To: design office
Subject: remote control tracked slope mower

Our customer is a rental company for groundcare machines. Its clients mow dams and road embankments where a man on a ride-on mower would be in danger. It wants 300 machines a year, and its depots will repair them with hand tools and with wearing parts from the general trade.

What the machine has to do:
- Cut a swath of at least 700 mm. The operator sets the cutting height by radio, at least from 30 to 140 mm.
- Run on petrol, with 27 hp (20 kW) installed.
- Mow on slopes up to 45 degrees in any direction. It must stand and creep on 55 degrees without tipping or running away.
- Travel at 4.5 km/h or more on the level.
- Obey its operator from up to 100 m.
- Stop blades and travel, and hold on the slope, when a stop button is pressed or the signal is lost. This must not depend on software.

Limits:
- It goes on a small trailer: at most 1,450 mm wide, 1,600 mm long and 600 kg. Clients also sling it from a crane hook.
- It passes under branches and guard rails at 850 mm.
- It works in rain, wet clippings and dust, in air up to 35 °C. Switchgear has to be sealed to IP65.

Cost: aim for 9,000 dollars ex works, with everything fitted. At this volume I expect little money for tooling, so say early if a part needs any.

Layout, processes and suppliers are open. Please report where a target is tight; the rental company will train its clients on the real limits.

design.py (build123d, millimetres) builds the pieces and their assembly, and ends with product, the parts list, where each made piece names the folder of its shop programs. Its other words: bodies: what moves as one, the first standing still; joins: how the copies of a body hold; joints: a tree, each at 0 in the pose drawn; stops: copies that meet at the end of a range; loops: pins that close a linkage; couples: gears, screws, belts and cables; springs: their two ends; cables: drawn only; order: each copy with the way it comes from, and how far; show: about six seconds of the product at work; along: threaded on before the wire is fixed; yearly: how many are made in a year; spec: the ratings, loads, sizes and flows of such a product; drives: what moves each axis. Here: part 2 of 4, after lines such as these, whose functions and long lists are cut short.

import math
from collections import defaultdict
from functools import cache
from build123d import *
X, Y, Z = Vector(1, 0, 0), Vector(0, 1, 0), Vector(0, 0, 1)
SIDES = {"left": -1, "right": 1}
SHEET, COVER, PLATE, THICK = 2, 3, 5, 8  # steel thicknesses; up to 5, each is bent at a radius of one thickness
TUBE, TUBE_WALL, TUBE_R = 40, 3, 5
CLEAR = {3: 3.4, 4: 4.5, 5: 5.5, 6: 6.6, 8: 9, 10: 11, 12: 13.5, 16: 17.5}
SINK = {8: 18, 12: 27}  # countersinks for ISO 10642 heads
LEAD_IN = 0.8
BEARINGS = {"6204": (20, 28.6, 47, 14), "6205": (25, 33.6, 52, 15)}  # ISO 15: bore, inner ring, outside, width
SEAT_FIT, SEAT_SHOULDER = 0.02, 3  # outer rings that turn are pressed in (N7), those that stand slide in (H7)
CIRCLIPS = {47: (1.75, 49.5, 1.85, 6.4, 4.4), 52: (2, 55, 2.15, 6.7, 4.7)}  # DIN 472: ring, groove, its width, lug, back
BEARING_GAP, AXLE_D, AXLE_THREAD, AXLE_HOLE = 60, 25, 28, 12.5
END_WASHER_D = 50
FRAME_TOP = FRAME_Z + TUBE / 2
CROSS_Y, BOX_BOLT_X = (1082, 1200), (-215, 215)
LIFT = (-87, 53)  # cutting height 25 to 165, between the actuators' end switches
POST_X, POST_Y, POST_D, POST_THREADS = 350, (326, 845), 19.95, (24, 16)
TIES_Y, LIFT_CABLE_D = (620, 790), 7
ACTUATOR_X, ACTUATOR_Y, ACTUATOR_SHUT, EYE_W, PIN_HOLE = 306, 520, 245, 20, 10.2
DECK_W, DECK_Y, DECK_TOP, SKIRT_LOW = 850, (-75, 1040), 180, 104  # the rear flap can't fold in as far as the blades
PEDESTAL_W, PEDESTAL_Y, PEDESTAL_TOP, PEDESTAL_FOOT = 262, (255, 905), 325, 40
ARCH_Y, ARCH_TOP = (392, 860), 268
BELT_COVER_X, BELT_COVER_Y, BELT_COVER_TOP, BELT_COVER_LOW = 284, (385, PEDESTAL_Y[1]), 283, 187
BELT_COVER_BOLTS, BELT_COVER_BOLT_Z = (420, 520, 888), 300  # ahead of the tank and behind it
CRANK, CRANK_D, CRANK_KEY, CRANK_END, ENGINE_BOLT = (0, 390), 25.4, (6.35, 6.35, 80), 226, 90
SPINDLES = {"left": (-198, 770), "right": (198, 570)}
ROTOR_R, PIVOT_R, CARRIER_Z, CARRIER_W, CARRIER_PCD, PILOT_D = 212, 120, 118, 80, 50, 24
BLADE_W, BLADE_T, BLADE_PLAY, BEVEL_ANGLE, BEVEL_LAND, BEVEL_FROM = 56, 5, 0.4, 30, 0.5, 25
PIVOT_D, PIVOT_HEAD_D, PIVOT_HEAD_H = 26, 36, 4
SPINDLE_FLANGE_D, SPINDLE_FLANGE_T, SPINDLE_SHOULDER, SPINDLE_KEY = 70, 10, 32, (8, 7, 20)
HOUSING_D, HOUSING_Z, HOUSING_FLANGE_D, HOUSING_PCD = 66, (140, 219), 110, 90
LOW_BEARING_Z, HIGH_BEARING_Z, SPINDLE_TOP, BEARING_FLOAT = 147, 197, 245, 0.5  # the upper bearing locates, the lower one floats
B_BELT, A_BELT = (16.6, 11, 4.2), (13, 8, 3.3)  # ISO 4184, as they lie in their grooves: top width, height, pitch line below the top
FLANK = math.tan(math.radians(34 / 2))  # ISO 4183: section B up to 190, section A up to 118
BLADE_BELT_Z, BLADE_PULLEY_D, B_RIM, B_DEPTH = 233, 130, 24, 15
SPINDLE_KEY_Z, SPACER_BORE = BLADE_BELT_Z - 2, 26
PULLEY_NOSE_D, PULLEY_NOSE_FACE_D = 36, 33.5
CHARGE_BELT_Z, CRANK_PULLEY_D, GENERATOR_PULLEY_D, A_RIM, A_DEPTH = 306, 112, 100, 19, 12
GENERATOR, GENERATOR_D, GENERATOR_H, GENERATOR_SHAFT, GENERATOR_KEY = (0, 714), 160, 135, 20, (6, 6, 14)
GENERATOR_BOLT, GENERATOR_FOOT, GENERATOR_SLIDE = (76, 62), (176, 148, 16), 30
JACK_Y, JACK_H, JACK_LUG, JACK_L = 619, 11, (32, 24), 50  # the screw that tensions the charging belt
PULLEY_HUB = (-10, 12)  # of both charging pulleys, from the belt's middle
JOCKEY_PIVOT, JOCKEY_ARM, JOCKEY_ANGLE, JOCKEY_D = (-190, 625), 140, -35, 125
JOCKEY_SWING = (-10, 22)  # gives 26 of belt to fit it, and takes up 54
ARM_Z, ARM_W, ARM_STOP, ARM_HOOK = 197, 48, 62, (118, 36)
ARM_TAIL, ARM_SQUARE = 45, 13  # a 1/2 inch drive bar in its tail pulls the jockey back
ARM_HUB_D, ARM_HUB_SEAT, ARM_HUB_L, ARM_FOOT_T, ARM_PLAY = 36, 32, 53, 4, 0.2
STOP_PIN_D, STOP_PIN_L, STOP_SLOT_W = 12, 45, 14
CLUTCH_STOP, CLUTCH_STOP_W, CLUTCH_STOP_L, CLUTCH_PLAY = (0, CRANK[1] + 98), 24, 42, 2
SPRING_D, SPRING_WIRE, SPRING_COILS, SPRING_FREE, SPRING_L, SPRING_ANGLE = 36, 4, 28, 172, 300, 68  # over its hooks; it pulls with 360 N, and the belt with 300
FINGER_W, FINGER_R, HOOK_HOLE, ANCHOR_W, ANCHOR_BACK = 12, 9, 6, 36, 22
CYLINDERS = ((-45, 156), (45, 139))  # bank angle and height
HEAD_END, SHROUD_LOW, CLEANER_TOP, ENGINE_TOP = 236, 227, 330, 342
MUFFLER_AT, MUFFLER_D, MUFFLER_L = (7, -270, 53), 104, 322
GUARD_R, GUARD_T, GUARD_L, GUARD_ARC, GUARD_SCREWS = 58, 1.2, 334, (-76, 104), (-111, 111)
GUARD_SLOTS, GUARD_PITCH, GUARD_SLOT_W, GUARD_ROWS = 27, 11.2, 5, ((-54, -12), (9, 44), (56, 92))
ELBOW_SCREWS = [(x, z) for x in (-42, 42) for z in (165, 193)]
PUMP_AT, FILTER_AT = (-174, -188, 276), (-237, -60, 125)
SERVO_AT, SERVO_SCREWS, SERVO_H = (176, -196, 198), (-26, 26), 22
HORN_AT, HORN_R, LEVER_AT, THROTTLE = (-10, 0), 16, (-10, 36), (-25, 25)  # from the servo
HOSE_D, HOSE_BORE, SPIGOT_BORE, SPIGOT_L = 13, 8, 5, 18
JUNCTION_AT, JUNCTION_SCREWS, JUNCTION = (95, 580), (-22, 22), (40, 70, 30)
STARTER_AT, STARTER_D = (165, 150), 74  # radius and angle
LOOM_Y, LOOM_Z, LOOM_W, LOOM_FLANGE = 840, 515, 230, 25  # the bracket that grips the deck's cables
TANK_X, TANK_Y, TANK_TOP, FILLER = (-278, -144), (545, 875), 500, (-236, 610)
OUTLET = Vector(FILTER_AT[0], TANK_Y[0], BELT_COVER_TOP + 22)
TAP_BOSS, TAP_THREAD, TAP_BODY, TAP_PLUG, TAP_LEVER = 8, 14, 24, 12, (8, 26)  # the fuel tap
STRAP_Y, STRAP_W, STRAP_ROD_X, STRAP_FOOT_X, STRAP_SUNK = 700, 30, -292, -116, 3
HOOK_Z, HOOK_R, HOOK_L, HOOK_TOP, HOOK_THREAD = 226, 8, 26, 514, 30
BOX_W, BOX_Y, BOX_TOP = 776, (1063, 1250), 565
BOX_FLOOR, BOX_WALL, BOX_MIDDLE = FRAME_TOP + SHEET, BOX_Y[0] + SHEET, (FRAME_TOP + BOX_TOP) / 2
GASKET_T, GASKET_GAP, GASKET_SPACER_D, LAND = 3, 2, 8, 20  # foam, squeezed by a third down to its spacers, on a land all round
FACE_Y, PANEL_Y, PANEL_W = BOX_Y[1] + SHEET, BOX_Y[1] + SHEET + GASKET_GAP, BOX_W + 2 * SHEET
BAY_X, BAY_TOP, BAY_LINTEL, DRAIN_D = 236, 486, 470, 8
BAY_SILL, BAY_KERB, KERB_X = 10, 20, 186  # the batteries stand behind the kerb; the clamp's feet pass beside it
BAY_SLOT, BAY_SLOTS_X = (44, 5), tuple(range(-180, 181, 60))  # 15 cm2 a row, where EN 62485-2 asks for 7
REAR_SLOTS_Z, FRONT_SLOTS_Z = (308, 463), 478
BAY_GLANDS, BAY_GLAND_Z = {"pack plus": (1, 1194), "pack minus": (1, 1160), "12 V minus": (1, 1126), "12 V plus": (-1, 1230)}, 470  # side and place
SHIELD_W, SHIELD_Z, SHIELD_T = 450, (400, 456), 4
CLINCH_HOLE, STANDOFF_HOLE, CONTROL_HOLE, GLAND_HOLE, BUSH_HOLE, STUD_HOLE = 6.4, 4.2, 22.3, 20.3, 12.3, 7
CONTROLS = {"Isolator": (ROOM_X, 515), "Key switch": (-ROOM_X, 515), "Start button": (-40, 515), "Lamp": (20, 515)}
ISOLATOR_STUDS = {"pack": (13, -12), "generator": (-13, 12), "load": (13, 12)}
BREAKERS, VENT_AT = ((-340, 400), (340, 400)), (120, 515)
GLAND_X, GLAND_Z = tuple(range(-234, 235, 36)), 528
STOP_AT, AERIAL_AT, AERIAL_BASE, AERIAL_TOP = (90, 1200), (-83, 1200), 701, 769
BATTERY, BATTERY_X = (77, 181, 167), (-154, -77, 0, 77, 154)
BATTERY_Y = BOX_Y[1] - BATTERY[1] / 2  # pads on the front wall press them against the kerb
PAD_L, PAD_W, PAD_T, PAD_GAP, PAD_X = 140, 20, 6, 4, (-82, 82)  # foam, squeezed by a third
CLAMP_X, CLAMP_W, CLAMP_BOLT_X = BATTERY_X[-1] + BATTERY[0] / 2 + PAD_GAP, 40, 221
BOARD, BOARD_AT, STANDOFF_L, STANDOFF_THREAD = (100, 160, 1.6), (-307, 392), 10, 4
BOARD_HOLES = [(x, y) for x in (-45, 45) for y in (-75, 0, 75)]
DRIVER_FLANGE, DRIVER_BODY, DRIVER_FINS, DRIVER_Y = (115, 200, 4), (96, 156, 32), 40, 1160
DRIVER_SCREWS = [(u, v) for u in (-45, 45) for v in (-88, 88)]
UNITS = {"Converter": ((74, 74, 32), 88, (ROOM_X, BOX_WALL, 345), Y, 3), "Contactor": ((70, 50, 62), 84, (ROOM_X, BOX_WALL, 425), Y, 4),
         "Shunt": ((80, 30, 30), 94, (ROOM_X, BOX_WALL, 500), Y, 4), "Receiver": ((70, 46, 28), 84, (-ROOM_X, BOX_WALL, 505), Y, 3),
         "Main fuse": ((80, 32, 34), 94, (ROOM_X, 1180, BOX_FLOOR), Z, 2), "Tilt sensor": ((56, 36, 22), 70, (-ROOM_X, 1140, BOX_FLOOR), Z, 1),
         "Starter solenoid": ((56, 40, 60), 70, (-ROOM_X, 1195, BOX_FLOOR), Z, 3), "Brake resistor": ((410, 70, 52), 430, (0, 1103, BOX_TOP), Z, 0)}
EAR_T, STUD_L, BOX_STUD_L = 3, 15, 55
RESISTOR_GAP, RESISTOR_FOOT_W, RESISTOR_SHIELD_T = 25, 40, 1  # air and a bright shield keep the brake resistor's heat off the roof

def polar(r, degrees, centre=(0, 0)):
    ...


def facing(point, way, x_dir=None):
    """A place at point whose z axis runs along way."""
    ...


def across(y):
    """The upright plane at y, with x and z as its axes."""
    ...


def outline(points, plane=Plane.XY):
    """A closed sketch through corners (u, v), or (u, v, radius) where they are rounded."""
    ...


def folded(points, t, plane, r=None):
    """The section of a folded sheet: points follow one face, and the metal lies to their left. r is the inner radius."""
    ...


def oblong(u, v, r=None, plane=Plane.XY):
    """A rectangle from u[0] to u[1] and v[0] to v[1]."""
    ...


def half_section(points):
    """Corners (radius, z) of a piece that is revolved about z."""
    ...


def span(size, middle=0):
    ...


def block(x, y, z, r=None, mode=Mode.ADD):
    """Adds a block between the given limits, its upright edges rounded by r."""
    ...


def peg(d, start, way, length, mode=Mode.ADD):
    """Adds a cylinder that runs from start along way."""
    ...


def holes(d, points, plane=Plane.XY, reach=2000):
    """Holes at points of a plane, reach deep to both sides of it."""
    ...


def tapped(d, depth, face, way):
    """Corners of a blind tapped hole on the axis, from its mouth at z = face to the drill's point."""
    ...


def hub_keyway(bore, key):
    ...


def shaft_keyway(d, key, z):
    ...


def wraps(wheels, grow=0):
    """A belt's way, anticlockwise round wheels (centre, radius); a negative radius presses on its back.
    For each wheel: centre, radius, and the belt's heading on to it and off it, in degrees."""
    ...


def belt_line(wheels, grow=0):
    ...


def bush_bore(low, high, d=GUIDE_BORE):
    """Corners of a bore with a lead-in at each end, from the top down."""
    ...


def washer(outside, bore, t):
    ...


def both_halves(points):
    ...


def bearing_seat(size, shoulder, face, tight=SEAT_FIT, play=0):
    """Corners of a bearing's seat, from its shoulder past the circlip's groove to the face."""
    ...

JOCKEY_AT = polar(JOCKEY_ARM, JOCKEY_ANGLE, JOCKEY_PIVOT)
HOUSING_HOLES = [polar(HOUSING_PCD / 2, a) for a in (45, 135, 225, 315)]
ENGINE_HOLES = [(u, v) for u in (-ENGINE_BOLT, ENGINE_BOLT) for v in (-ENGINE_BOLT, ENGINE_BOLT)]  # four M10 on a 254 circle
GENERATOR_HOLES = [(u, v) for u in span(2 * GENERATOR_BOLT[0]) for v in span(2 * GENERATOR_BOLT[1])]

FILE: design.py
def make_pedestal_cheek():
    front, rear, top = PEDESTAL_Y[0] + PLATE, PEDESTAL_Y[1] - PLATE, PEDESTAL_TOP - PLATE
    arch = [(ARCH_Y[0], DECK_TOP), (ARCH_Y[0], ARCH_TOP, 25), (ARCH_Y[1], ARCH_TOP, 25), (ARCH_Y[1], DECK_TOP)]
    with BuildPart() as cheek:
        extrude(outline([(front, DECK_TOP), *arch, (rear, DECK_TOP), (rear, top - 7), (rear - 7, top), (front + 7, top), (front, top - 7)]), amount=PLATE / 2, both=True)
        holes(5, [(y, BELT_COVER_BOLT_Z) for y in BELT_COVER_BOLTS])  # M5
    return cheek.part


def make_jack_lug():
    half, high = JACK_LUG[0] / 2, JACK_LUG[1]
    with BuildPart() as lug:
        extrude(outline([(-half, 0), (half, 0), (half, high, 10), (-half, high, 10)]), amount=THICK / 2, both=True)
        holes(8, [(0, JACK_H)])  # M8
    return lug.part


LOOM_X = GLAND_X[4:10]


def make_loom_bracket():
    """Its glands take the pull of the hanging loops off the terminals; origin at the foot of its back."""
    half, up = LOOM_W / 2, LOOM_Z - PEDESTAL_TOP
    with BuildPart() as bracket:
        extrude(folded([(half, -LOOM_FLANGE), (half, 0), (-half, 0), (-half, -LOOM_FLANGE)], SHEET, Plane.XY), amount=up + 22, dir=Z)
        holes(GLAND_HOLE, [(x, up) for x in LOOM_X], Plane.XZ)
    return bracket.part


def belt_cover(side):
    """A tray that is screwed to the pedestal's cheek and stands on the deck with both ends. The left one carries the tank."""
    s, (front, rear), top, bend = SIDES[side], BELT_COVER_Y, BELT_COVER_TOP, 2 * COVER
    inner, outer = PEDESTAL_W / 2, BELT_COVER_X
    section = [(s * outer, BELT_COVER_LOW), (s * outer, top), (s * (inner + COVER), top), (s * (inner + COVER), BELT_COVER_BOLT_Z + 12)]
    ends = [(rear, DECK_TOP), (rear, top), (front, top), (front, DECK_TOP)]
    with BuildPart() as cover:
        extrude(folded(section[::s], COVER, across(front + bend)), amount=rear - front - 2 * bend, dir=Y)
        extrude(folded(ends, COVER, Plane.YZ.offset(s * (inner + bend + 1))), amount=outer - inner - 2 * bend - 2, dir=s * X)
        holes(CLEAR[5], [(y, BELT_COVER_BOLT_Z) for y in BELT_COVER_BOLTS], Plane.YZ)
        if side == "left":
            holes(CLEAR[8], [(STRAP_Y, HOOK_Z)], Plane.YZ.offset(s * outer), 2 * COVER)
    return cover.part


def make_tank_tray():
    return belt_cover("left")


def make_belt_cover():
    return belt_cover("right")


STRAP_Z = TANK_TOP - STRAP_SUNK


def make_tank_strap():
    leg = TANK_X[1] + 4
    with BuildPart() as strap:
        extrude(folded([(STRAP_ROD_X - 16, STRAP_Z), (leg, STRAP_Z), (leg, PEDESTAL_TOP), (STRAP_FOOT_X + 14, PEDESTAL_TOP)], COVER, Plane.XZ), amount=STRAP_W / 2, both=True)
        holes(CLEAR[8], [(STRAP_ROD_X, 0), (STRAP_FOOT_X, 0)])
    return strap.part


def make_tank_hook():
    """An M8 hook bolt; origin at the corner of its bend."""
    with BuildPart() as hook:
        with BuildLine(Plane.XZ) as path:
            FilletPolyline((0, HOOK_TOP - HOOK_Z), (0, 0), (HOOK_L, 0), radius=HOOK_R)
        with BuildSketch(Plane.XY.offset(HOOK_TOP - HOOK_Z)):
            Circle(4)
        sweep(path=path.wire())
    return hook.part


def make_clutch_stop():
    """Hangs from the pedestal into the slot of the clutch's field, and keeps it from turning."""
    half = CLUTCH_STOP_W / 2
    with BuildPart() as tab:
        extrude(outline([(-half, 0), (-half, -CLUTCH_STOP_L, 5), (half, -CLUTCH_STOP_L, 5), (half, 0)]), amount=PLATE / 2, both=True)
    return tab.part


def make_stop_pin():
    with BuildPart() as pin:
        peg(STOP_PIN_D, (0, 0, 0), Z, STOP_PIN_L)
    return pin.part


SPINDLE_D, _, HOUSING_BORE, SPINDLE_BEARING_W = BEARINGS["6205"]
HOUSING_SHOULDERS = (LOW_BEARING_Z + SPINDLE_BEARING_W + BEARING_FLOAT, HIGH_BEARING_Z)
HOUSING_CLIPS = (LOW_BEARING_Z - BEARING_FLOAT - CIRCLIPS[HOUSING_BORE][2], HIGH_BEARING_Z + SPINDLE_BEARING_W)  # lower edges of the grooves
CARRIER_TOP = CARRIER_Z + THICK
CARRIER_HOLES = [polar(CARRIER_PCD / 2, a) for a in (45, 135, 225, 315)]


def make_spindle_housing():
    (low, high), r, flange = HOUSING_Z, HOUSING_D / 2, HOUSING_FLANGE_D / 2
    bore = bearing_seat("6205", HOUSING_SHOULDERS[1], high, -SEAT_FIT)[::-1] + bearing_seat("6205", HOUSING_SHOULDERS[0], low, -SEAT_FIT, 2 * BEARING_FLOAT)
    with BuildPart() as housing:
        revolve(half_section([(r - 1, low), (r, low + 1), (r, DECK_TOP), (flange, DECK_TOP), (flange, DECK_TOP + THICK - 1), (flange - 1, DECK_TOP + THICK), (r, DECK_TOP + THICK),
                              (r, high - 1), (r - 1, high), *bore]), Axis.Z)
        holes(CLEAR[8], HOUSING_HOLES)
    return housing.part


def make_spindle():
    r, flange, pilot, top = SPINDLE_D / 2, SPINDLE_FLANGE_D / 2, PILOT_D / 2, CARRIER_TOP + SPINDLE_FLANGE_T
    with BuildPart() as spindle:
        revolve(half_section([(0, CARRIER_TOP - 6), (pilot - 1, CARRIER_TOP - 6), (pilot, CARRIER_TOP - 5), (pilot, CARRIER_TOP), (flange, CARRIER_TOP), (flange, top - 1), (flange - 1, top),
                              (SPINDLE_SHOULDER / 2, top), (SPINDLE_SHOULDER / 2, LOW_BEARING_Z), (r, LOW_BEARING_Z), (r, SPINDLE_TOP - LEAD_IN), (r - LEAD_IN, SPINDLE_TOP),
                              *tapped(12, AXLE_THREAD, SPINDLE_TOP, -1)]), Axis.Z)
        holes(8, CARRIER_HOLES)  # M8
        shaft_keyway(SPINDLE_D, SPINDLE_KEY, SPINDLE_KEY_Z)
    return spindle.part


SPACER_L = HIGH_BEARING_Z - LOW_BEARING_Z - SPINDLE_BEARING_W


def make_spindle_spacer():
    return washer(SPINDLE_SHOULDER, SPACER_BORE, SPACER_L)


def vee(pitch_d, belt, depth):
    """Corners of a V-groove, from its lower lip to its upper one."""
    rim, floor = pitch_d / 2 + belt[2], belt[0] / 2 - depth * FLANK
    return [(rim, -belt[0] / 2), (rim - depth, -floor), (rim - depth, floor), (rim, belt[0] / 2)]


def pulley(pitch_d, belt, width, depth, bore, key, hub_d, hub, relief=0):
    """A solid V-pulley; origin in the middle of its groove."""
    rim, half, (low, high) = pitch_d / 2 + belt[2], width / 2, hub
    with BuildPart() as body:
        revolve(half_section([(hub_d / 2 - relief, low), (hub_d / 2, low + relief), (hub_d / 2, -half), (rim - 0.5, -half), (rim, 0.5 - half), *vee(pitch_d, belt, depth),
                              (rim, half - 0.5), (rim - 0.5, half), (END_WASHER_D / 2, half), (END_WASHER_D / 2, high), *bush_bore(low, high, bore)]), Axis.Z)
        hub_keyway(bore, key)
    return body.part


SPINDLE_PULLEY = (BLADE_PULLEY_D, B_BELT, B_RIM, B_DEPTH, SPINDLE_D, SPINDLE_KEY, PULLEY_NOSE_D, (HIGH_BEARING_Z + SPINDLE_BEARING_W - BLADE_BELT_Z, SPINDLE_TOP + 1 - BLADE_BELT_Z))
CRANK_PULLEY = (CRANK_PULLEY_D, A_BELT, A_RIM, A_DEPTH, CRANK_D, CRANK_KEY, END_WASHER_D, PULLEY_HUB)
GENERATOR_PULLEY = (GENERATOR_PULLEY_D, A_BELT, A_RIM, A_DEPTH, GENERATOR_SHAFT, GENERATOR_KEY, END_WASHER_D, PULLEY_HUB)


def make_spindle_pulley():
    return pulley(*SPINDLE_PULLEY, relief=(PULLEY_NOSE_D - PULLEY_NOSE_FACE_D) / 2)


def make_crank_pulley():
    return pulley(*CRANK_PULLEY)


def make_generator_pulley():
    return pulley(*GENERATOR_PULLEY)


def countersinks(d, points):
    """Countersunk holes from the underside."""
    with Locations(*[facing((*p, 0), -Z) for p in points]):
        CounterSinkHole(CLEAR[d] / 2, SINK[d] / 2, 50, 90)


def make_blade_carrier():
    end = PIVOT_R + BLADE_W / 2
    with BuildPart() as carrier:
        extrude(outline([(end, -26, 22), (end, 26, 22), (0, CARRIER_W / 2 + 4, 200), (-end, 26, 22), (-end, -26, 22), (0, -CARRIER_W / 2 - 4, 200)]), amount=THICK, dir=Z)
        holes(PILOT_D + 0.4, [(0, 0)])
        holes(12.2, [(-PIVOT_R, 0), (PIVOT_R, 0)])
        countersinks(8, CARRIER_HOLES)
    return carrier.part


BLADE_L = math.floor(math.sqrt((ROTOR_R - PIVOT_R) ** 2 - (BLADE_W / 2) ** 2))  # its corners stay within the rotor's circle, however it swings


def make_blade():
    """Swings on its bush; bevelled on both edges, so that it can be turned over when one is blunt."""
    half, bevel = BLADE_W / 2, (BLADE_T - BEVEL_LAND) / math.tan(math.radians(BEVEL_ANGLE))
    shank = half - bevel - 0.2
    with BuildPart() as blade:
        extrude(outline(both_halves([(-shank - 2, shank, 18), (BEVEL_FROM - 10, shank), (BEVEL_FROM, half), (BLADE_L, half)])), amount=BLADE_T, dir=Z)
        for s in (-1, 1):
            extrude(outline([(s * half, BEVEL_LAND), (s * half, BLADE_T), (s * (half - bevel), BLADE_T)], Plane.YZ), amount=BLADE_L, dir=X, mode=Mode.SUBTRACT)
        holes(PIVOT_D + 0.4, [(0, 0)])
    return blade.part


PIVOT_L = PIVOT_HEAD_H + BLADE_T + 2 * BLADE_PLAY


def make_blade_bush():
    head, r = PIVOT_HEAD_D / 2, PIVOT_D / 2
    with BuildPart() as bush:
        revolve(half_section([(0, 0), (head - 1, 0), (head, 1), (head, PIVOT_HEAD_H), (r, PIVOT_HEAD_H), (r, PIVOT_L - 0.4), (r - 0.4, PIVOT_L), (0, PIVOT_L)]), Axis.Z)
        countersinks(12, [(0, 0)])
    return bush.part


def make_jockey_arm():
    """Origin at its pivot. The curved slot on the stop pin limits its swing."""
    half, (u, v), side, tail, nose = ARM_W / 2, ARM_HOOK, FINGER_W / 2, -ARM_TAIL - 20, JOCKEY_ARM + 20
    finger = [(u + side, half - 2, 6), (u + side, v + FINGER_R, 5), (u - side, v + FINGER_R, 5), (u - side, half - 2, 6)]  # the spring hooks on here
    short = math.degrees((STOP_SLOT_W - STOP_PIN_D - 0.6) / 2 / ARM_STOP)  # the slot has more play across than at its ends
    with BuildPart() as arm:
        with BuildSketch():
            add(outline([(tail, -18, 12), (0, -half), (ARM_STOP, -half - 19, 20), (nose, -18, 14), (nose, 18, 14), *finger, (ARM_STOP, half + 6), (0, half), (tail, 18, 12)]))
            with BuildLine(mode=Mode.PRIVATE) as swing:
                CenterArc((0, 0), ARM_STOP, short - JOCKEY_SWING[1], JOCKEY_SWING[1] - JOCKEY_SWING[0] - 2 * short)
            SlotArc(swing.wire(), STOP_SLOT_W, mode=Mode.SUBTRACT)
            with Locations((-ARM_TAIL, 0)):
                Rectangle(ARM_SQUARE, ARM_SQUARE, mode=Mode.SUBTRACT)
        extrude(amount=THICK, dir=Z)
        holes(ARM_HUB_SEAT + 0.4, [(0, 0)])
        holes(10.2, [(JOCKEY_ARM, 0)])
        holes(HOOK_HOLE, [ARM_HOOK])
    return arm.part


ARM_HUB_Z, JOCKEY_POST_L = DECK_TOP + ARM_FOOT_T + ARM_PLAY, ARM_FOOT_T + ARM_HUB_L + 2 * ARM_PLAY


def make_jockey_post():
    """The arm's pivot: one bolt draws its foot on to the deck."""
    r, foot = POST_D / 2, ARM_HUB_D / 2
    with BuildPart() as post:
        revolve(half_section([(0, 0), (foot, 0), (foot, ARM_FOOT_T), (r, ARM_FOOT_T), (r, JOCKEY_POST_L - 0.5), (r - 0.5, JOCKEY_POST_L), (0, JOCKEY_POST_L)]), Axis.Z)
        holes(CLEAR[10], [(0, 0)])
    return post.part


def make_jockey_hub():
    r, seat, step = ARM_HUB_D / 2, ARM_HUB_SEAT / 2, ARM_Z - ARM_HUB_Z
    with BuildPart() as hub:
        revolve(half_section([(r, 0), (r, step), (seat, step), (seat, ARM_HUB_L), *bush_bore(0, ARM_HUB_L)]), Axis.Z)
    return hub.part


SPRING_Z, SPRING_WAY = ARM_Z + THICK / 2, Vector(polar(1, SPRING_ANGLE))
SPRING_START = (Location((*JOCKEY_PIVOT, SPRING_Z), (0, 0, JOCKEY_ANGLE)) * Pos(ARM_HOOK[0], ARM_HOOK[1] + 0.3)).position  # each hook bears on the rim of its hole
SPRING_END = SPRING_START + SPRING_WAY * SPRING_L
ANCHOR_AT = SPRING_END + SPRING_WAY * (HOOK_HOLE - SPRING_WIRE) / 2


def make_spring_anchor():
    """An angle on the deck with a finger for the spring's hook; origin in the middle of the hole."""
    back, half, side = -ANCHOR_BACK, ANCHOR_W / 2, FINGER_W / 2
    with BuildPart() as anchor:
        extrude(folded([(FINGER_R, COVER / 2), (back, COVER / 2), (back, DECK_TOP - SPRING_Z)], COVER, Plane.XZ), amount=half, both=True)
        extrude(outline(both_halves([(back - 1, half), (back + 10, half), (-4, side), (FINGER_R, side, 5)])), amount=ANCHOR_W, both=True, mode=Mode.INTERSECT)
        holes(HOOK_HOLE, [(0, 0)])
    return anchor.part


def make_jockey_spring():
    return washer(SPRING_D, SPRING_D - 2 * SPRING_WIRE, SPRING_L)


def make_jockey_pulley():
    r, half = JOCKEY_D / 2, B_RIM / 2
    with BuildPart() as body:
        revolve(half_section(both_halves([(12.05, 6), (20, 6), (22, 2), (r - 4, 2), (r - 2, half), (r + 4, half), (r + 4, half - 1.5), (r, half - 2.5)])), Axis.Z)
    return body.part


def make_jockey_bearing():
    low = ARM_Z + THICK - BLADE_BELT_Z
    with BuildPart() as hub:
        revolve(half_section([(5.1, low), (13, low), (13, -6.1), (12, -6.1), (12, 6.1), (13, 6.1), (13, 8), (5.1, 8)]), Axis.Z)
    return hub.part


BLADE_WHEELS = [(CRANK, BLADE_PULLEY_D / 2), (SPINDLES["right"], BLADE_PULLEY_D / 2), (SPINDLES["left"], BLADE_PULLEY_D / 2), (JOCKEY_AT, -JOCKEY_D / 2 - B_BELT[2])]
CHARGE_WHEELS = [(CRANK, CRANK_PULLEY_D / 2), (GENERATOR, GENERATOR_PULLEY_D / 2)]


def v_belt(wheels, belt):
    (centre, r, on, _), (width, height, up) = wraps(wheels)[0], belt
    low, start = width / 2 - height * FLANK, Plane(origin=(*polar(r, on - 90, centre), 0), x_dir=(*polar(1, on - 90), 0), z_dir=(*polar(1, on), 0))
    with BuildPart() as body:
        sweep(outline([(up, -width / 2), (up, width / 2), (up - height, low), (up - height, -low)], start), path=belt_line(wheels))
    return body.part


def make_blade_belt():
    return v_belt(BLADE_WHEELS, B_BELT)


def make_charging_belt():
    return v_belt(CHARGE_WHEELS, A_BELT)


CLUTCH_TOP, CLUTCH_LOW = CHARGE_BELT_Z + PULLEY_HUB[0] - BLADE_BELT_Z, -B_RIM / 2


def make_clutch_rotor():
    """Hub, rotor, armature and pulley, drawn engaged; origin in the middle of the groove."""
    rim = BLADE_PULLEY_D / 2 + B_BELT[2]
    with BuildPart() as rotor:
        revolve(half_section([(CRANK_D / 2, CLUTCH_LOW), (rim, CLUTCH_LOW), *vee(BLADE_PULLEY_D, B_BELT, B_DEPTH), (rim, 12), (40, 12), (40, 16), (80, 16), (80, 23), (76, 23), (76, 24), (80, 24), (80, 38),
                              (20, 38), (20, CLUTCH_TOP - 2), (22, CLUTCH_TOP - 2), (22, CLUTCH_TOP), (CRANK_D / 2, CLUTCH_TOP)]), Axis.Z)
        hub_keyway(CRANK_D, CRANK_KEY)
    return rotor.part


def make_clutch_field():
    ear = CLUTCH_STOP[1] - CRANK[1]
    with BuildPart() as field:
        peg(150, (0, 0, 38.1), Z, CLUTCH_TOP - 40.2)
        block(span(44), (0, ear + 16), (52, 57), 8)
        holes(40.1, [(0, 0)])
        block(span(CLUTCH_STOP_W + CLUTCH_PLAY), span(PLATE + CLUTCH_PLAY, ear), (52, 57), mode=Mode.SUBTRACT)
    return field.part


def make_generator():
    r, (wide, long, foot) = GENERATOR_D / 2, GENERATOR_FOOT
    with BuildPart() as case:
        block(span(wide), span(long), (0, foot), 12)
        with BuildSketch(Plane.XY.offset(foot)):
            Circle(r - 10)
            with PolarLocations(r - 7, 24):
                Rectangle(14, 5)
        extrude(amount=GENERATOR_H - 30 - foot)
        revolve(half_section([(0, GENERATOR_H - 30), (r, GENERATOR_H - 30), (r, GENERATOR_H, 12), (0, GENERATOR_H)]), Axis.Z)
        block(span(70), (-10, 50), (GENERATOR_H, GENERATOR_H + 20), 6)  # regulator
        peg(25.1, (0, 0, 0), Z, 21, Mode.SUBTRACT)
        peg(91, (0, 0, 20), Z, 80, Mode.SUBTRACT)
        holes(CLEAR[8], GENERATOR_HOLES)
    return case.part


PULLEY_SEAT = CHARGE_BELT_Z + PULLEY_HUB[1] - PEDESTAL_TOP


def make_generator_rotor():
    end, r = CHARGE_BELT_Z + PULLEY_HUB[0] + 1 - PEDESTAL_TOP, GENERATOR_SHAFT / 2
    with BuildPart() as rotor:
        revolve(half_section([(r - 1, end), (r, end + 1), (r, PULLEY_SEAT), (12.5, PULLEY_SEAT), (12.5, 20.1), (45, 20.1), (45, 99.9), (0, 99.9), *tapped(10, 20, end, 1)[::-1]]), Axis.Z)
        shaft_keyway(GENERATOR_SHAFT, GENERATOR_KEY, CHARGE_BELT_Z + 1 - PEDESTAL_TOP)
    return rotor.part


def make_fuel_tank():
    with BuildPart() as tank:
        block(TANK_X, TANK_Y, (BELT_COVER_TOP, TANK_TOP))
        fillet(tank.edges(), 16)
        block((TANK_X[0] + 4, TANK_X[1] - 4), (TANK_Y[0] + 4, TANK_Y[1] - 4), (BELT_COVER_TOP + 8, TANK_TOP - 9), 16, Mode.SUBTRACT)
        block(TANK_X, span(STRAP_W + 1, STRAP_Y), (STRAP_Z, TANK_TOP), mode=Mode.SUBTRACT)  # seat of the strap
        peg(42, (*FILLER, TANK_TOP - 8), Z, 36)
        peg(34, (*FILLER, TANK_TOP - 12), Z, 42, Mode.SUBTRACT)
        peg(TAP_THREAD + 8, OUTLET + Y * 3, -Y, TAP_BOSS + 3)
        peg(TAP_THREAD, OUTLET + Y * 10, -Y, TAP_BOSS + 10, Mode.SUBTRACT)
    return tank.part


TAP_AT = OUTLET - Y * (TAP_BOSS + TAP_BODY / 2)
TAP_OUTLET = TAP_AT - Y * TAP_BODY / 2


def make_fuel_tap():
    """Origin in the middle of its plug. Two pins stop the lever."""
    half, pin = TAP_BODY / 2, TAP_LEVER[0] / 2 + 1.55
    with BuildPart() as tap:
        block(span(TAP_BODY), span(TAP_BODY), span(TAP_BODY - 4), 2)
        peg(TAP_THREAD, (0, half, 0), Y, TAP_BOSS + 3)
        peg(HOSE_BORE, (0, -half, 0), -Y, SPIGOT_L)
        for x, y in ((-pin, -9), (9, pin)):
            peg(3, (x, y, half - 2), Z, 5)
        holes(TAP_PLUG + 0.04, [(0, 0)])
        holes(SPIGOT_BORE, [(0, 0)], Plane.XZ)
    return tap.part


def make_tap_plug():
    top, (wide, long) = TAP_BODY / 2 - 1.95, TAP_LEVER
    with BuildPart() as plug:
        peg(TAP_PLUG, (0, 0, -top), Z, 2 * top)
        peg(TAP_PLUG + 4, (0, 0, -top), -Z, 2)
        peg(TAP_PLUG + 4, (0, 0, top), Z, 5)
        block(span(wide), (-long, 0), (top, top + 5), 2)
        holes(SPIGOT_BORE, [(0, 0)], Plane.XZ)
    return plug.part


FILTER_INLET = Vector(*CRANK, PEDESTAL_TOP - 25) + Vector(FILTER_AT)


def make_tank_hose():
    start = TAP_OUTLET - Y * 2
    with BuildPart() as hose:
        with BuildLine() as path:
            FilletPolyline(start, (start.X, FILTER_INLET.Y, start.Z), FILTER_INLET - Z * 2, radius=80)
        with BuildSketch(Plane(origin=start, z_dir=-Y)):
            Circle(HOSE_D / 2)
            Circle(HOSE_BORE / 2, mode=Mode.SUBTRACT)
        sweep(path=path.wire())
    return hose.part


def make_hose_clip():
    with BuildPart() as clip:
        peg(HOSE_D + 1.4, (0, 0, 0), Z, 8)
        for v in (-2, 2):
            block((0, HOSE_D / 2 + 5), span(0.7, v), (1, 7))  # ears
        holes(HOSE_D, [(0, 0)])
    return clip.part

def make_filler_cap():
    with BuildPart() as cap:
        with BuildSketch():
            Circle(29)
            with PolarLocations(31, 12):
                Circle(4.5, mode=Mode.SUBTRACT)
        extrude(amount=22)
        peg(42, (0, 0, 0), Z, 14, Mode.SUBTRACT)
    return cap.part


def make_actuator_housing():
    """Origin at the upper pin; the rod points down and the motor lies in front."""
    end, gears = 34 - ACTUATOR_SHUT, (-51, -21)
    with BuildPart() as housing:
        block(span(44), (-60, 22), gears, 21)
        block(span(EYE_W), span(EYE_W), (gears[1], 0))
        peg(EYE_W, (0, -EYE_W / 2, 0), Y, EYE_W)
        peg(33, (0, 0, gears[0]), -Z, gears[0] - end)
        peg(36, (0, 0, end), Z, 14)  # wiper cap
        peg(38, (0, -38, gears[0]), -Z, 80)  # motor
        holes(PIN_HOLE, [(0, 0)], Plane.XZ, EYE_W)
        peg(EYE_W + 0.1, (0, 0, -30), -Z, ACTUATOR_SHUT, Mode.SUBTRACT)
        peg(24.1, (0, 0, -30), -Z, LIFT[1] - LIFT[0] + 20, Mode.SUBTRACT)
    return housing.part


def make_actuator_rod():
    """Origin at the lower pin."""
    with BuildPart() as rod:
        peg(EYE_W, (0, 0, -11), Z, ACTUATOR_SHUT - 19)
        peg(24, (0, 0, ACTUATOR_SHUT - 30), -Z, 20)
        holes(PIN_HOLE, [(0, 0)], Plane.XZ)
    return rod.part


# ======================================================================================== the engine, as it is sold
def bank(angle, height):
    """A cylinder's own frame: z along its bore, y up."""
    return Plane(origin=(0, 0, height), x_dir=(*polar(1, angle), 0), z_dir=(*polar(1, angle - 90), 0))


def make_engine_block():
    with BuildPart() as case:
        block(span(250), (-135, 135), (0, 44), 45)  # sump
        block(span(264), (-135, 142), (44, 56), 52)  # its joint flange
        peg(256, (0, 0, 56), Z, SHROUD_LOW - 56)
        block(span(130), (-135, 0), (56, SHROUD_LOW))
        for angle, height in CYLINDERS:
            bore = bank(angle, height)
            extrude(oblong(span(98), span(100), 24, bore.offset(80)), amount=116, dir=bore.z_dir)
            for d in range(132, 190, 11):
                extrude(oblong(span(130), span(134), 14, bore.offset(d)), amount=4, dir=bore.z_dir)  # cooling fin
            extrude(oblong(span(120), span(110), 8, bore.offset(195)), amount=HEAD_END - 195, dir=bore.z_dir)
            out = bore.x_dir * math.copysign(1, angle)
            peg(20, bore.origin + bore.z_dir * 212 + out * 55, out, 28)  # spark plug cap
        peg(44, (100, 20, 84), X, 36)  # oil filter boss
        peg(35.1, (0, 0, 0), Z, 200, Mode.SUBTRACT)
        peg(150, (0, 0, 90), Z, 100, Mode.SUBTRACT)  # crank room
        for u, v in ENGINE_HOLES:
            peg(10, (u, v, 0), Z, 28, Mode.SUBTRACT)
    return case.part


CRANK_KEY_AT = (CHARGE_BELT_Z + CRANK_END) / 2 + 6 - PEDESTAL_TOP


def make_crankshaft():
    end, r = CRANK_END - 4 - PEDESTAL_TOP, CRANK_D / 2
    with BuildPart() as shaft:
        revolve(half_section([(r - 1, end), (r, end + 1), (r, PULLEY_SEAT), (17.5, PULLEY_SEAT), (17.5, 90.1), (72, 90.1), (72, 189.9), (0, 189.9), (0, end + 40), (5.555, end + 40), (5.555, end)]), Axis.Z)
        shaft_keyway(CRANK_D, CRANK_KEY, CRANK_KEY_AT)
    return shaft.part


@cache
def make_air_cleaner():
    def plan(grow, z):
        w, front = 119 + grow, -238 - grow
        return outline([(0, front - 4, 600), (w - 22, front + 4, 30), (w, front + 30, 30), (w, -104, 20), (-w, -104, 20), (-w, front + 30, 30), (22 - w, front + 4, 30)], Plane.XY.offset(z))

    with BuildPart() as box:
        extrude(plan(0, SHROUD_LOW), amount=67, dir=Z)
        extrude(plan(2.5, SHROUD_LOW + 67), amount=CLEANER_TOP + 3 - SHROUD_LOW - 67, dir=Z)  # its lid
        fillet(box.edges().group_by(Axis.Z)[-1], 14)
    return box.part


def make_engine_shroud():
    def plan(z, wide, long):
        half = [(118, -186, 30), (208, -128, 40), (200, -20, 150), (160, 100, 150), (62, 172, 150)]
        return outline([(u * wide, (v + 30) * long - 30, r * wide) for u, v, r in half + [(-u, v, r) for u, v, r in half[::-1]]], Plane.XY.offset(z))

    with BuildPart() as shroud:
        loft([plan(280, 1, 1), plan(300, 0.92, 0.96), plan(318, 0.78, 0.89), plan(CLEANER_TOP + 1, 0.62, 0.8)])
        extrude(plan(SHROUD_LOW, 1, 1), amount=280 - SHROUD_LOW, dir=Z)
        add(make_air_cleaner(), mode=Mode.SUBTRACT)
    return shroud.part


def make_fan_screen():
    low = CLEANER_TOP + 1
    with BuildPart() as screen:
        revolve(half_section([(0, low), (103, low), (98, ENGINE_TOP, 6), (0, ENGINE_TOP)]), Axis.Z)
        with BuildSketch(Plane.XY.offset(low + 2)):
            for r in (48, 62, 76, 90):
                Circle(138 - r)
                Circle(129 - r, mode=Mode.SUBTRACT)
            with PolarLocations(0, 6):
                Rectangle(200, 5, rotation=0, mode=Mode.SUBTRACT)
        extrude(amount=20, mode=Mode.SUBTRACT)
    return screen.part


def make_valve_cover():
    with BuildPart() as cover:
        block(span(108), span(88), (0, 4), 8)
        loft([oblong(span(102), span(84), 7, Plane.XY.offset(4)), oblong(span(98), span(82), 7, Plane.XY.offset(19)), oblong(span(60), span(78), 7, Plane.XY.offset(30))], ruled=True)
        with Locations((0, 0, 11)):
            with GridLocations(0, 12, 1, 6):
                Box(106, 5, 14)  # ribs
    return cover.part


def make_carburettor():
    with BuildPart() as carburettor:
        block(span(70), (-182, -135), (140, 206))
        extrude(oblong(span(104), (154, 204), 10, across(-190)), amount=8, dir=Y)
        block(span(78), (-214, -150), (128, 150), 14)  # float bowl
        block(span(52), (-206, -156), (112, 128), 12)
        for x, z in ELBOW_SCREWS:
            peg(6, (x, -190, z), Y, 8, Mode.SUBTRACT)
    return carburettor.part


def make_intake_elbow():
    with BuildPart() as elbow:
        extrude(oblong(span(104), (154, 204), 10, across(-196)), amount=6, dir=Y)
        with Locations((0, -203, 188)):
            Sphere(32)
        peg(56, (0, -203, 190), Z, SHROUD_LOW - 190)
        block(span(200), (-190, 0), (0, 400), mode=Mode.SUBTRACT)
        holes(CLEAR[6], ELBOW_SCREWS, Plane.XZ)
    return elbow.part


def make_pump_bracket():
    with BuildPart() as bracket:
        extrude(outline([(-190, 211), (-126, 211), (-126, 236), (-146, 322, 8), (-180, 320, 8), (-196, 250)], across(PUMP_AT[1])), amount=3, dir=Y)
        extrude(outline([(-129, 236), (-126, 236), (-143, 309), (-146, 309)], across(PUMP_AT[1])), amount=18, dir=-Y)  # its turned edge
        for x, z in ((-176, 236), (-184, 220), (-168, 312)):
            peg(12, (x, PUMP_AT[1], z), -Y, 5)  # bolt heads
    return bracket.part


PUMP_WAYS = [Vector(s * 0.6, 0, -0.8) for s in (-1, 1)]  # inlet and outlet
PUMP_PORTS = [Vector(PUMP_AT) - Y * 13 + way * 32 for way in PUMP_WAYS]
FILTER_OUTLET = Vector(FILTER_AT) + Z * 34


def make_fuel_pump():
    with BuildPart() as pump:
        peg(52, PUMP_AT, -Y, 22)
        with Locations(facing(Vector(PUMP_AT) - Y * 22, -Y) * Rot(0, 0, 45)):
            with GridLocations(10, 10, 3, 3):
                Box(6, 6, 4, mode=Mode.SUBTRACT)
        for port, way in zip(PUMP_PORTS, PUMP_WAYS):
            peg(14, port, -way, 20)
    return pump.part


def engine_hose(start, out, through, end, back):
    """Leaves both ends straight, for its clips."""
    with BuildPart() as hose:
        with BuildLine() as path:
            Line(start, start + out * 10)
            Spline(start + out * 10, through, end + back * 10, tangents=(out, -back))
            Line(end + back * 10, end)
        with BuildSketch(Plane(origin=start, z_dir=out)):
            Circle(HOSE_D / 2)
        sweep(path=path.wire())
    return hose.part


def make_fuel_hose():
    return engine_hose(FILTER_OUTLET, Z, (-230, -130, 212), PUMP_PORTS[0], PUMP_WAYS[0])


def make_pump_hose():
    """Runs under the air cleaner to the carburettor."""
    return engine_hose(PUMP_PORTS[1], PUMP_WAYS[1], (-100, -203, 216), Vector(-35, -164, 196), -X)


def make_fuel_filter():
    r, bore, end = HOSE_BORE / 2, SPIGOT_BORE / 2, -25 - SPIGOT_L
    with BuildPart() as body:
        revolve(half_section([(bore, end), (r, end), (r, -25), (14, -25, 3), (15, 18), (16.5, 18), (16.5, 23), (6, 25), (6, 34), (bore, 34), (bore, 22), (13.5, 21), (12.5, -22), (bore, -23)]), Axis.Z)
    return body.part


def make_starter():
    with BuildPart() as starter:
        revolve(half_section([(0, 96), (STARTER_D / 2, 96, 6), (STARTER_D / 2, 196), (28, 204), (28, SHROUD_LOW), (0, SHROUD_LOW)]), Axis.Z)
    return starter.part


def make_oil_filter():
    with BuildPart() as can:
        revolve(half_section([(0, 0), (38, 0, 3), (38, 66, 8), (0, 66)]), Axis.Z)
    return can.part


def make_control_plate():
    x, y, z = SERVO_AT
    with BuildPart() as plate:
        block((130, 220), (y - 22, y + 46), (z - 4, z), 8)
        peg(14, (x + LEVER_AT[0], y + LEVER_AT[1], z), Z, 18)
        holes(8.1, [(x + LEVER_AT[0], y + LEVER_AT[1])])
        holes(4, [(x + u, y) for u in SERVO_SCREWS])
    return plate.part


def make_throttle_lever():
    """The engine's speed lever; the servo's pin lies in its fork."""
    low = SERVO_H + 3.4
    with BuildPart() as lever:
        peg(8, (0, 0, -4), Z, low + 4)
        block(span(12), (-28, 6), (low, low + 2.5), 3)
        block(span(4.1), (-28, -16), (low, low + 3), mode=Mode.SUBTRACT)
    return lever.part


def make_throttle_servo():
    with BuildPart() as servo:
        block(span(64), span(20), (0, 3), 3)
        block(span(40), span(20), (3, SERVO_H), 2)
        peg(6.1, (*HORN_AT, SERVO_H), -Z, 12, Mode.SUBTRACT)
        holes(CLEAR[4], [(u, 0) for u in SERVO_SCREWS])
    return servo.part


def make_servo_horn():
    with BuildPart() as horn:
        peg(6, (0, 0, SERVO_H + 1), -Z, 12.9)
        block(span(10), (-5, HORN_R + 5), (SERVO_H + 0.2, SERVO_H + 3), 4)
        peg(4, (0, HORN_R, SERVO_H + 3), Z, 3.2)
    return horn.part


def make_muffler():
    (x, y, z), r, half = MUFFLER_AT, MUFFLER_D / 2, MUFFLER_L / 2
    with BuildPart() as muffler:
        peg(MUFFLER_D, (x - half, y, z), X, MUFFLER_L)
        fillet(muffler.edges().filter_by(GeomType.CIRCLE), 8)
        for s, (_, height) in zip((-1, 1), CYLINDERS):
            with BuildLine() as pipe:
                FilletPolyline((s * 130, -172, height - 55), (s * 130, -172, z), (s * 130, y, z), radius=20)
            with BuildSketch(Plane.XY.offset(height - 55)):
                with Locations((s * 130, -172)):
                    Circle(15)
            sweep(path=pipe.wire())
            with BuildSketch(Plane.XY.offset(height - 63)):  # its flange on the head
                with Locations((s * 130, -172)):
                    SlotOverall(50, 36, rotation=s * 45)
            extrude(amount=8)
        peg(30, (x + half, y + 14, z + 16), X, 34)  # tail pipe
        peg(26, (x + half + 4, y + 14, z + 16), X, 34, Mode.SUBTRACT)
        for u in GUARD_SCREWS:
            peg(12, (x + u, y - r + 2, z), -Y, GUARD_R - r + 1.7)
            peg(6, (x + u, y - GUARD_R, z), Y, 14, Mode.SUBTRACT)
    return muffler.part


def make_muffler_stay():
    (x, y, z), r = MUFFLER_AT, MUFFLER_D / 2
    with BuildPart() as stay:
        extrude(oblong(span(200, x), (z + 40, z + 68), 4, across(y + 24)), amount=3, dir=Y)
        for u in (-26, 26):
            peg(13, (x + u, y + 24, z + 61), -Y, 6)  # bolt heads
        peg(2 * r, (x - r * 2, y, z), X, 4 * r, Mode.SUBTRACT)
    return stay.part


def make_tail_clamp():
    x, y, z = MUFFLER_AT
    end = x + MUFFLER_L / 2 + 34
    with BuildPart() as clamp:
        peg(35, (end, y + 14, z + 16), -X, 12)
        block((end - 12, end), span(12, y + 14), (z + 30, z + 44), 2)  # its screw's ears
        peg(30, (end, y + 14, z + 16), -X, 12, Mode.SUBTRACT)
    return clamp.part


def make_muffler_guard():
    """Rolled round the muffler: z is its axis, x points forward, y up. Four plain bands, with a row of bars and slots between each two."""
    out, limits = GUARD_R + GUARD_T, [GUARD_ARC[0], *[a for row in GUARD_ROWS for a in row], GUARD_ARC[1]]
    with BuildPart() as guard:
        for start, end in zip(limits[::2], limits[1::2]):
            revolve(oblong((GUARD_R, out), span(GUARD_L), None, Plane.XZ.rotated((0, 0, start))), Axis.Z, end - start)
        for z in GUARD_SCREWS:
            peg(CLEAR[6], (0, 0, z), X, 2 * out, Mode.SUBTRACT)
        for start, end in GUARD_ROWS:
            with BuildSketch(Plane.XZ.rotated((0, 0, start))):
                with Locations((GUARD_R + GUARD_T / 2, 0)):
                    Rectangle(GUARD_T, GUARD_L)
                    with GridLocations(0, GUARD_PITCH, 1, GUARD_SLOTS):
                        Rectangle(2 * GUARD_T, GUARD_SLOT_W, mode=Mode.SUBTRACT)
            revolve(axis=Axis.Z, revolution_arc=end - start, clean=False)
    return guard.part


def make_junction_box():
    with BuildPart() as junction:
        block(span(JUNCTION[0]), span(JUNCTION[1]), (0, JUNCTION[2]), 6)
        for v in JUNCTION_SCREWS:
            peg(5, (0, v, 0), Z, 10, Mode.SUBTRACT)
    return junction.part


# ======================================================================================== electrics box
# Studs are clinched tight in the sheet, so that no open hole leads into the sealed room.
BOX_STUDS = [(x, y) for x in BOX_BOLT_X for y in CROSS_Y]
CLAMP_BOLTS = [(x, BATTERY_Y) for x in span(2 * CLAMP_BOLT_X)]
UNIT_STUDS = {name: [facing(at, way) * Pos(u, 0, 0) for u in span(spacing)] for name, (_, spacing, at, way, _) in UNITS.items()}
LAND_X, LAND_Z = (BAY_X / 3, BAY_X + LAND / 2, (PANEL_W - LAND) / 2), (FRAME_TOP + LAND / 2 + 1, BAY_LINTEL + LAND / 2, BOX_TOP - LAND / 2)  # middles of the gasket's lands
PANEL_SCREWS = [(s * x, z) for s in (-1, 1) for x, heights in zip(LAND_X, (LAND_Z[1:], (*LAND_Z, sum(LAND_Z[:2]) / 2), (*LAND_Z[::2], BOX_MIDDLE))) for z in heights]


def bay_slots(heights, plane):
    with BuildSketch(plane) as slots:
        with Locations(*[(x, z) for x in BAY_SLOTS_X for z in heights]):
            SlotOverall(*BAY_SLOT)
    return slots.sketch


def make_box_shell():
    (front, rear), low = BOX_Y, FRAME_TOP
    with BuildPart() as shell:
        extrude(folded([(rear, BOX_TOP), (front, BOX_TOP), (front, low), (rear, low)], SHEET, Plane.YZ), amount=BOX_W / 2, both=True)
        extrude(bay_slots([FRONT_SLOTS_Z], across(front)), amount=SHEET, dir=Y, mode=Mode.SUBTRACT)
        holes(GLAND_HOLE, [(x, GLAND_Z) for x in GLAND_X], across(front), 10)
        holes(STANDOFF_HOLE, [(BOARD_AT[0] + u, BOARD_AT[1] + v) for u, v in BOARD_HOLES], across(front), 10)
        holes(8, BOX_STUDS, Plane.XY.offset(low), 10)
        holes(CLEAR[6], CLAMP_BOLTS, Plane.XY.offset(low), 10)
        holes(DRAIN_D, [(x, rear - 14) for x in BOX_BOLT_X], Plane.XY.offset(low), 10)
        for place in sum(UNIT_STUDS.values(), []):
            holes(5, [(0, 0)], Plane(place), 10)
        holes(CONTROL_HOLE, [STOP_AT], Plane.XY.offset(BOX_TOP), 10)
        holes(BUSH_HOLE, [AERIAL_AT], Plane.XY.offset(BOX_TOP), 10)
    return shell.part


def make_battery_bay():
    """Welded in gas-tight all round."""
    side, top, bend = BAY_X + SHEET, BAY_TOP + SHEET, 2 * SHEET
    wall = [(BOX_WALL + bend, BOX_FLOOR), (BOX_Y[1], BOX_FLOOR), (BOX_Y[1], top + 1), (BOX_WALL, top + 1), (BOX_WALL, BOX_FLOOR + bend)]
    with BuildPart() as bay:
        extrude(folded([(side, BOX_FLOOR), (side, top), (-side, top), (-side, BOX_FLOOR)], SHEET, across(BOX_WALL)), amount=BOX_Y[1] - BOX_WALL, dir=Y)
        extrude(outline(wall, Plane.YZ), amount=BOX_W, both=True, mode=Mode.INTERSECT)
        for s, y in BAY_GLANDS.values():
            holes(GLAND_HOLE, [(y, BAY_GLAND_Z)], Plane.YZ.offset(s * side), 10)
    return bay.part


def make_box_end():
    (front, rear), half = BOX_Y, (BOX_TOP - FRAME_TOP) / 2
    with BuildPart() as end:
        extrude(outline(both_halves([(front, half, 2 * SHEET), (rear, half)])), amount=SHEET / 2, both=True)
        block(span(DRIVER_BODY[0] + 2, DRIVER_Y), span(DRIVER_BODY[1] + 2), span(SHEET), 4, Mode.SUBTRACT)
        holes(CLINCH_HOLE, [(DRIVER_Y + u, v) for u, v in DRIVER_SCREWS])
    return end.part


def mirrored(points):
    return points + [(-p[0], *p[1:]) for p in points[::-1]]


def room_window():
    """The opening of the sealed room: both its sides and the passage over the bay."""
    inner, outer, low = BAY_X + LAND, PANEL_W / 2 - LAND, LAND_Z[0] + LAND / 2
    return outline(mirrored([(inner, BAY_LINTEL + LAND, 6), (inner, low, 6), (outer, low, 6), (outer, BOX_TOP - LAND, 6)]))


def make_box_face():
    sill, kerb = FRAME_TOP + BAY_SILL, FRAME_TOP + BAY_KERB
    with BuildPart() as face:
        block(span(PANEL_W), (FRAME_TOP, BOX_TOP), (0, SHEET))
        extrude(room_window(), amount=SHEET, dir=Z, mode=Mode.SUBTRACT)
        extrude(outline(mirrored([(KERB_X, kerb, 2), (KERB_X, sill, 2), (BAY_X, sill, 2), (BAY_X, BAY_LINTEL, 2)])), amount=SHEET, dir=Z, mode=Mode.SUBTRACT)
        holes(CLINCH_HOLE, PANEL_SCREWS)
    return face.part


def make_panel_gasket():
    """Self-adhesive; one ring round the sealed room."""
    half, low = PANEL_W / 2, LAND_Z[0] - LAND / 2
    with BuildPart() as gasket:
        extrude(outline(mirrored([(BAY_X, BAY_LINTEL, 4), (BAY_X, low, 4), (half, low, 4), (half, BOX_TOP, 4)])), amount=GASKET_T, dir=Z)
        extrude(room_window(), amount=GASKET_T, dir=Z, mode=Mode.SUBTRACT)
        holes(GASKET_SPACER_D, PANEL_SCREWS)
    return gasket.part


def make_rear_panel():
    with BuildPart() as panel:
        block(span(PANEL_W), (FRAME_TOP + 1, BOX_TOP), (0, SHEET), 4)
        extrude(bay_slots(REAR_SLOTS_Z, Plane.XY), amount=SHEET, dir=Z, mode=Mode.SUBTRACT)
        holes(CLEAR[5], PANEL_SCREWS)
        holes(CONTROL_HOLE, CONTROLS.values())
        holes(BUSH_HOLE, [*BREAKERS, VENT_AT])
    return panel.part


def make_terminal_shield():
    with BuildPart() as shield:
        block(span(SHIELD_W), SHIELD_Z, (0, SHIELD_T), 4)
    return shield.part


def make_battery_clamp():
    half = [(CLAMP_BOLT_X + 12, PLATE), (CLAMP_X + PLATE, PLATE), (CLAMP_X + PLATE, BATTERY[2] + PAD_GAP + PLATE)]
    with BuildPart() as clamp:
        extrude(folded(mirrored(half), PLATE, Plane.XZ), amount=CLAMP_W / 2, both=True)
        holes(6, [(x, 0) for x, _ in CLAMP_BOLTS])  # M6, bolted from below
    return clamp.part


def make_battery_pad():
    """Self-adhesive foam round the batteries: it takes up the scatter of the batteries' sizes."""
    with BuildPart() as pad:
        block(span(PAD_L), span(PAD_W), (0, PAD_T), 4)
    return pad.part


def make_control_board():
    with BuildPart() as board:
        block(span(BOARD[0]), span(BOARD[1]), (0, BOARD[2]))
        holes(3.2, BOARD_HOLES)
    return board.part


TERMINAL = (27, BATTERY[1] / 2 - 10, BATTERY[2] - 3)


def make_battery():
    w, length, h = BATTERY
    with BuildPart() as battery:
        block(span(w), span(length), (0, h), 3)
        for s in (-1, 1):
            block(span(24, s * TERMINAL[0]), span(22, TERMINAL[1]), (h - 14, h), mode=Mode.SUBTRACT)
            peg(11, (s * TERMINAL[0], TERMINAL[1], h - 14), Z, 11)
    return battery.part


def make_motor_driver():
    """Origin on the outside of the box's end."""
    (w, length, t), (body_w, body_l, deep) = DRIVER_FLANGE, DRIVER_BODY
    with BuildPart() as driver:
        block(span(w), span(length), (0, t), 4)
        block(span(body_w), span(body_l), (-deep, 0), 4)
        with Locations((0, 0, DRIVER_FINS / 2 + 1)):
            with GridLocations(11, 0, 10, 1):
                Box(3, body_l, DRIVER_FINS - 2)
        holes(CLEAR[5], DRIVER_SCREWS)
    return driver.part


def terminals(name):
    (w, _, h), *_, count = UNITS[name]
    return [Vector((k - (count - 1) / 2) * w / (count + 1), 0, h) for k in range(count)]


def unit(name):
    """A unit with two mounting ears and its terminals on top."""
    (w, length, h), spacing, *_ = UNITS[name]
    with BuildPart() as case:
        block(span(spacing + 14), span(20), (0, EAR_T), 4)
        block(span(w), span(length), (0, h - 4), 4)
        for top in terminals(name):
            peg(8, top, -Z, 4)
        holes(STUD_HOLE, [(s * spacing / 2, 0) for s in (-1, 1)])
    return case.part


def make_brake_resistor():
    """Two wire-wound elements in a slotted guard, on two angle feet with a heat shield between them."""
    (w, length, h), spacing, *_ = UNITS["Brake resistor"]
    heel, toe, top = w / 2 - EAR_T, spacing / 2 + STUD_HOLE, RESISTOR_GAP + h
    with BuildPart() as guard:
        extrude(folded([(heel, RESISTOR_GAP), (heel, 0), (toe, 0)], EAR_T, Plane.XZ), amount=RESISTOR_FOOT_W / 2, both=True)
        mirror(about=Plane.YZ)
        block((-heel, heel), span(length), span(RESISTOR_SHIELD_T, RESISTOR_GAP / 2), 4)
        block(span(w), span(length), (RESISTOR_GAP, top), 4)
        with Locations((0, 0, top)):
            with GridLocations(16, 0, w // 16 - 1, 1):
                Box(6, length - 16, 16, mode=Mode.SUBTRACT)
        holes(STUD_HOLE, [(x, 0) for x in span(spacing)])
        peg(18, (0, length / 2 - 1, RESISTOR_GAP + h / 2), Y, 13)  # thermal switch
        peg(7, (0, length / 2 - 1, RESISTOR_GAP + h / 2), Y, 17)  # its reset button
    return guard.part


def make_control(head_d, head_h, mushroom=False):
    """The front of a 22 mm panel device (IEC 60947-5-1)."""
    collar = [(11, 0), (14.8, 0), (14.8, 6), (head_d / 2, 6)] if not mushroom else [(11, 0), (30, 0), (30, 1), (14.8, 1), (14.8, 11), (9, 11), (9, 20), (head_d / 2, 22)]
    with BuildPart() as control:
        revolve(half_section([(0, -14), (11, -14), *collar, (head_d / 2, head_h, 8 if mushroom else 1.5), (0, head_h)]), Axis.Z)
    return control.part


def make_contact_block():
    with BuildPart() as contacts:
        block(span(30), span(36), (-40, 0), 3)
        peg(22, (0, 0, 0), -Z, 14, Mode.SUBTRACT)
    return contacts.part


def make_isolator_body():
    with BuildPart() as body:
        block(span(50), span(50), (-40, 0), 6)
        for u, v in ISOLATOR_STUDS.values():
            peg(8, (u, -v, -40), -Z, 8)
        peg(22, (0, 0, 0), -Z, 14, Mode.SUBTRACT)
    return body.part


def make_breaker():
    with BuildPart() as breaker:
        block(span(16), span(32), (-35, 0), 2)
        peg(12, (0, 0, 0), Z, 10)
    return breaker.part


def make_breaker_boot():
    """Nut and rubber cap in one."""
    with BuildPart() as boot:
        hexagon(16, 0, 6)
        revolve(half_section([(0, 6), (7.5, 6), (7.5, 12, 3), (0, 12)]), Axis.Z)
        peg(12, (0, 0, 0), Z, 9, Mode.SUBTRACT)
    return boot.part


def make_vent():
    """Evens out the sealed room's pressure through a membrane."""
    with BuildPart() as vent:
        hexagon(17, 0, 7)
        shank(12, 10)
        peg(6, (0, 0, 4), -Z, 14, Mode.SUBTRACT)
        holes(2, [(0, 3)], Plane.XZ)
    return vent.part


def make_cable_tie():
    """Round the lift beam and the actuator's cable, which lies toward -x."""
    half, cable = TUBE / 2, TUBE / 2 + LIFT_CABLE_D + 0.4
    with BuildPart() as tie:
        for t, mode in ((1.2, Mode.ADD), (0, Mode.SUBTRACT)):
            h, r = half + t, TUBE_R + t
            extrude(outline([(h, -h, r), (h, h, r), (-h, h, r), (-h, half - TUBE_R), (-cable - t, 3), (-cable - t, -3), (-h, TUBE_R - half), (-h, -h, r)], Plane.XZ), amount=2.4, both=True, mode=mode)
        block(span(8), span(8), (-half - 6, -half - 0.5))  # its lock
    return tie.part


def make_aerial():
    base, top = AERIAL_BASE - BOX_TOP, AERIAL_TOP - BOX_TOP
    with BuildPart() as aerial:
        revolve(half_section([(0, -12), (6, -12), (6, 0), (12, 0), (12, 8), (7, 20), (5, base - 6), (1.2, base), (1.2, top), (0, top)]), Axis.Z)
    return aerial.part


def hexagon(af, low, high):
    """Adds a hexagon with its corners taken off."""
    with BuildPart() as head:
        with BuildSketch(Plane.XY.offset(low)):
            RegularPolygon(af / 2, 6, major_radius=False)
        extrude(amount=high - low)
        revolve(half_section([(0, low), (0.6 * af, low), (0.6 * af, high - 0.07 * af), (0.48 * af, high), (0, high)]), Axis.Z, mode=Mode.INTERSECT)
    add(head.part)


def make_gland():
    with BuildPart() as gland:
        hexagon(25, 0, 7)
        revolve(half_section([(0, -8), (10, -8), (10, 7), (12, 7), (12, 27, 6), (0, 27)]), Axis.Z)
        holes(13, [(0, 0)])
    return gland.part


# ======================================================================================== standard parts
FLANGE_HEADS = {5: (8, 5.4, 11.8), 6: (10, 6.6, 14.2), 8: (13, 8.1, 18), 10: (15, 9.2, 22.3), 12: (16, 11.5, 26.6)}  # DIN 6921: flats, height, flange
FLANGE_NUTS = {5: (8, 5, 11.8), 6: (10, 6, 14.2), 8: (13, 8, 17.9), 10: (15, 10, 21.8), 12: (18, 12, 26)}  # DIN 6923
WELD_NUTS = {8: (14, 6.5), 10: (17, 8)}  # DIN 929
LOCK_NUTS = {8: (13, 6.8, 9.2), 10: (16, 8.4, 11.4), 12: (18, 10.8, 14.4)}  # ISO 7040


def flanged(af, height, flange):
    hexagon(af, 0, height)
    revolve(half_section([(0, 0), (flange / 2, 0), (flange / 2, flange / 15), (af / 2 - 0.2, flange / 15 + 0.22 * (flange - af)), (0, flange / 15 + 0.22 * (flange - af))]), Axis.Z)


def shank(d, length):
    revolve(half_section([(0, 0), (d / 2, 0), (d / 2, 0.6 - length), (d / 2 - 0.6, -length), (0, -length)]), Axis.Z)


def socket(af, top, way, depth):
    with BuildSketch(Plane.XY.offset(top)) as key:
        RegularPolygon(af / 2, 6, major_radius=False)
    extrude(key.sketch, amount=depth, dir=way, mode=Mode.SUBTRACT)


def make_flange_bolt(d, length):
    with BuildPart() as bolt:
        flanged(*FLANGE_HEADS[d])
        shank(d, length)
    return bolt.part


def make_crank_bolt():
    with BuildPart() as bolt:
        flanged(*FLANGE_HEADS[12])
        shank(11.11, 38)  # 7/16-20 UNF
    return bolt.part


def make_flange_nut(d):
    with BuildPart() as nut:
        flanged(*FLANGE_NUTS[d])
        holes(d, [(0, 0)])
    return nut.part


def make_nut(d, af, height, insert=None):
    with BuildPart() as nut:
        hexagon(af, 0, height)
        if insert:
            revolve(half_section([(0, height), (0.47 * af, height), (0.4 * af, insert), (0, insert)]), Axis.Z)
        holes(d, [(0, 0)])
    return nut.part
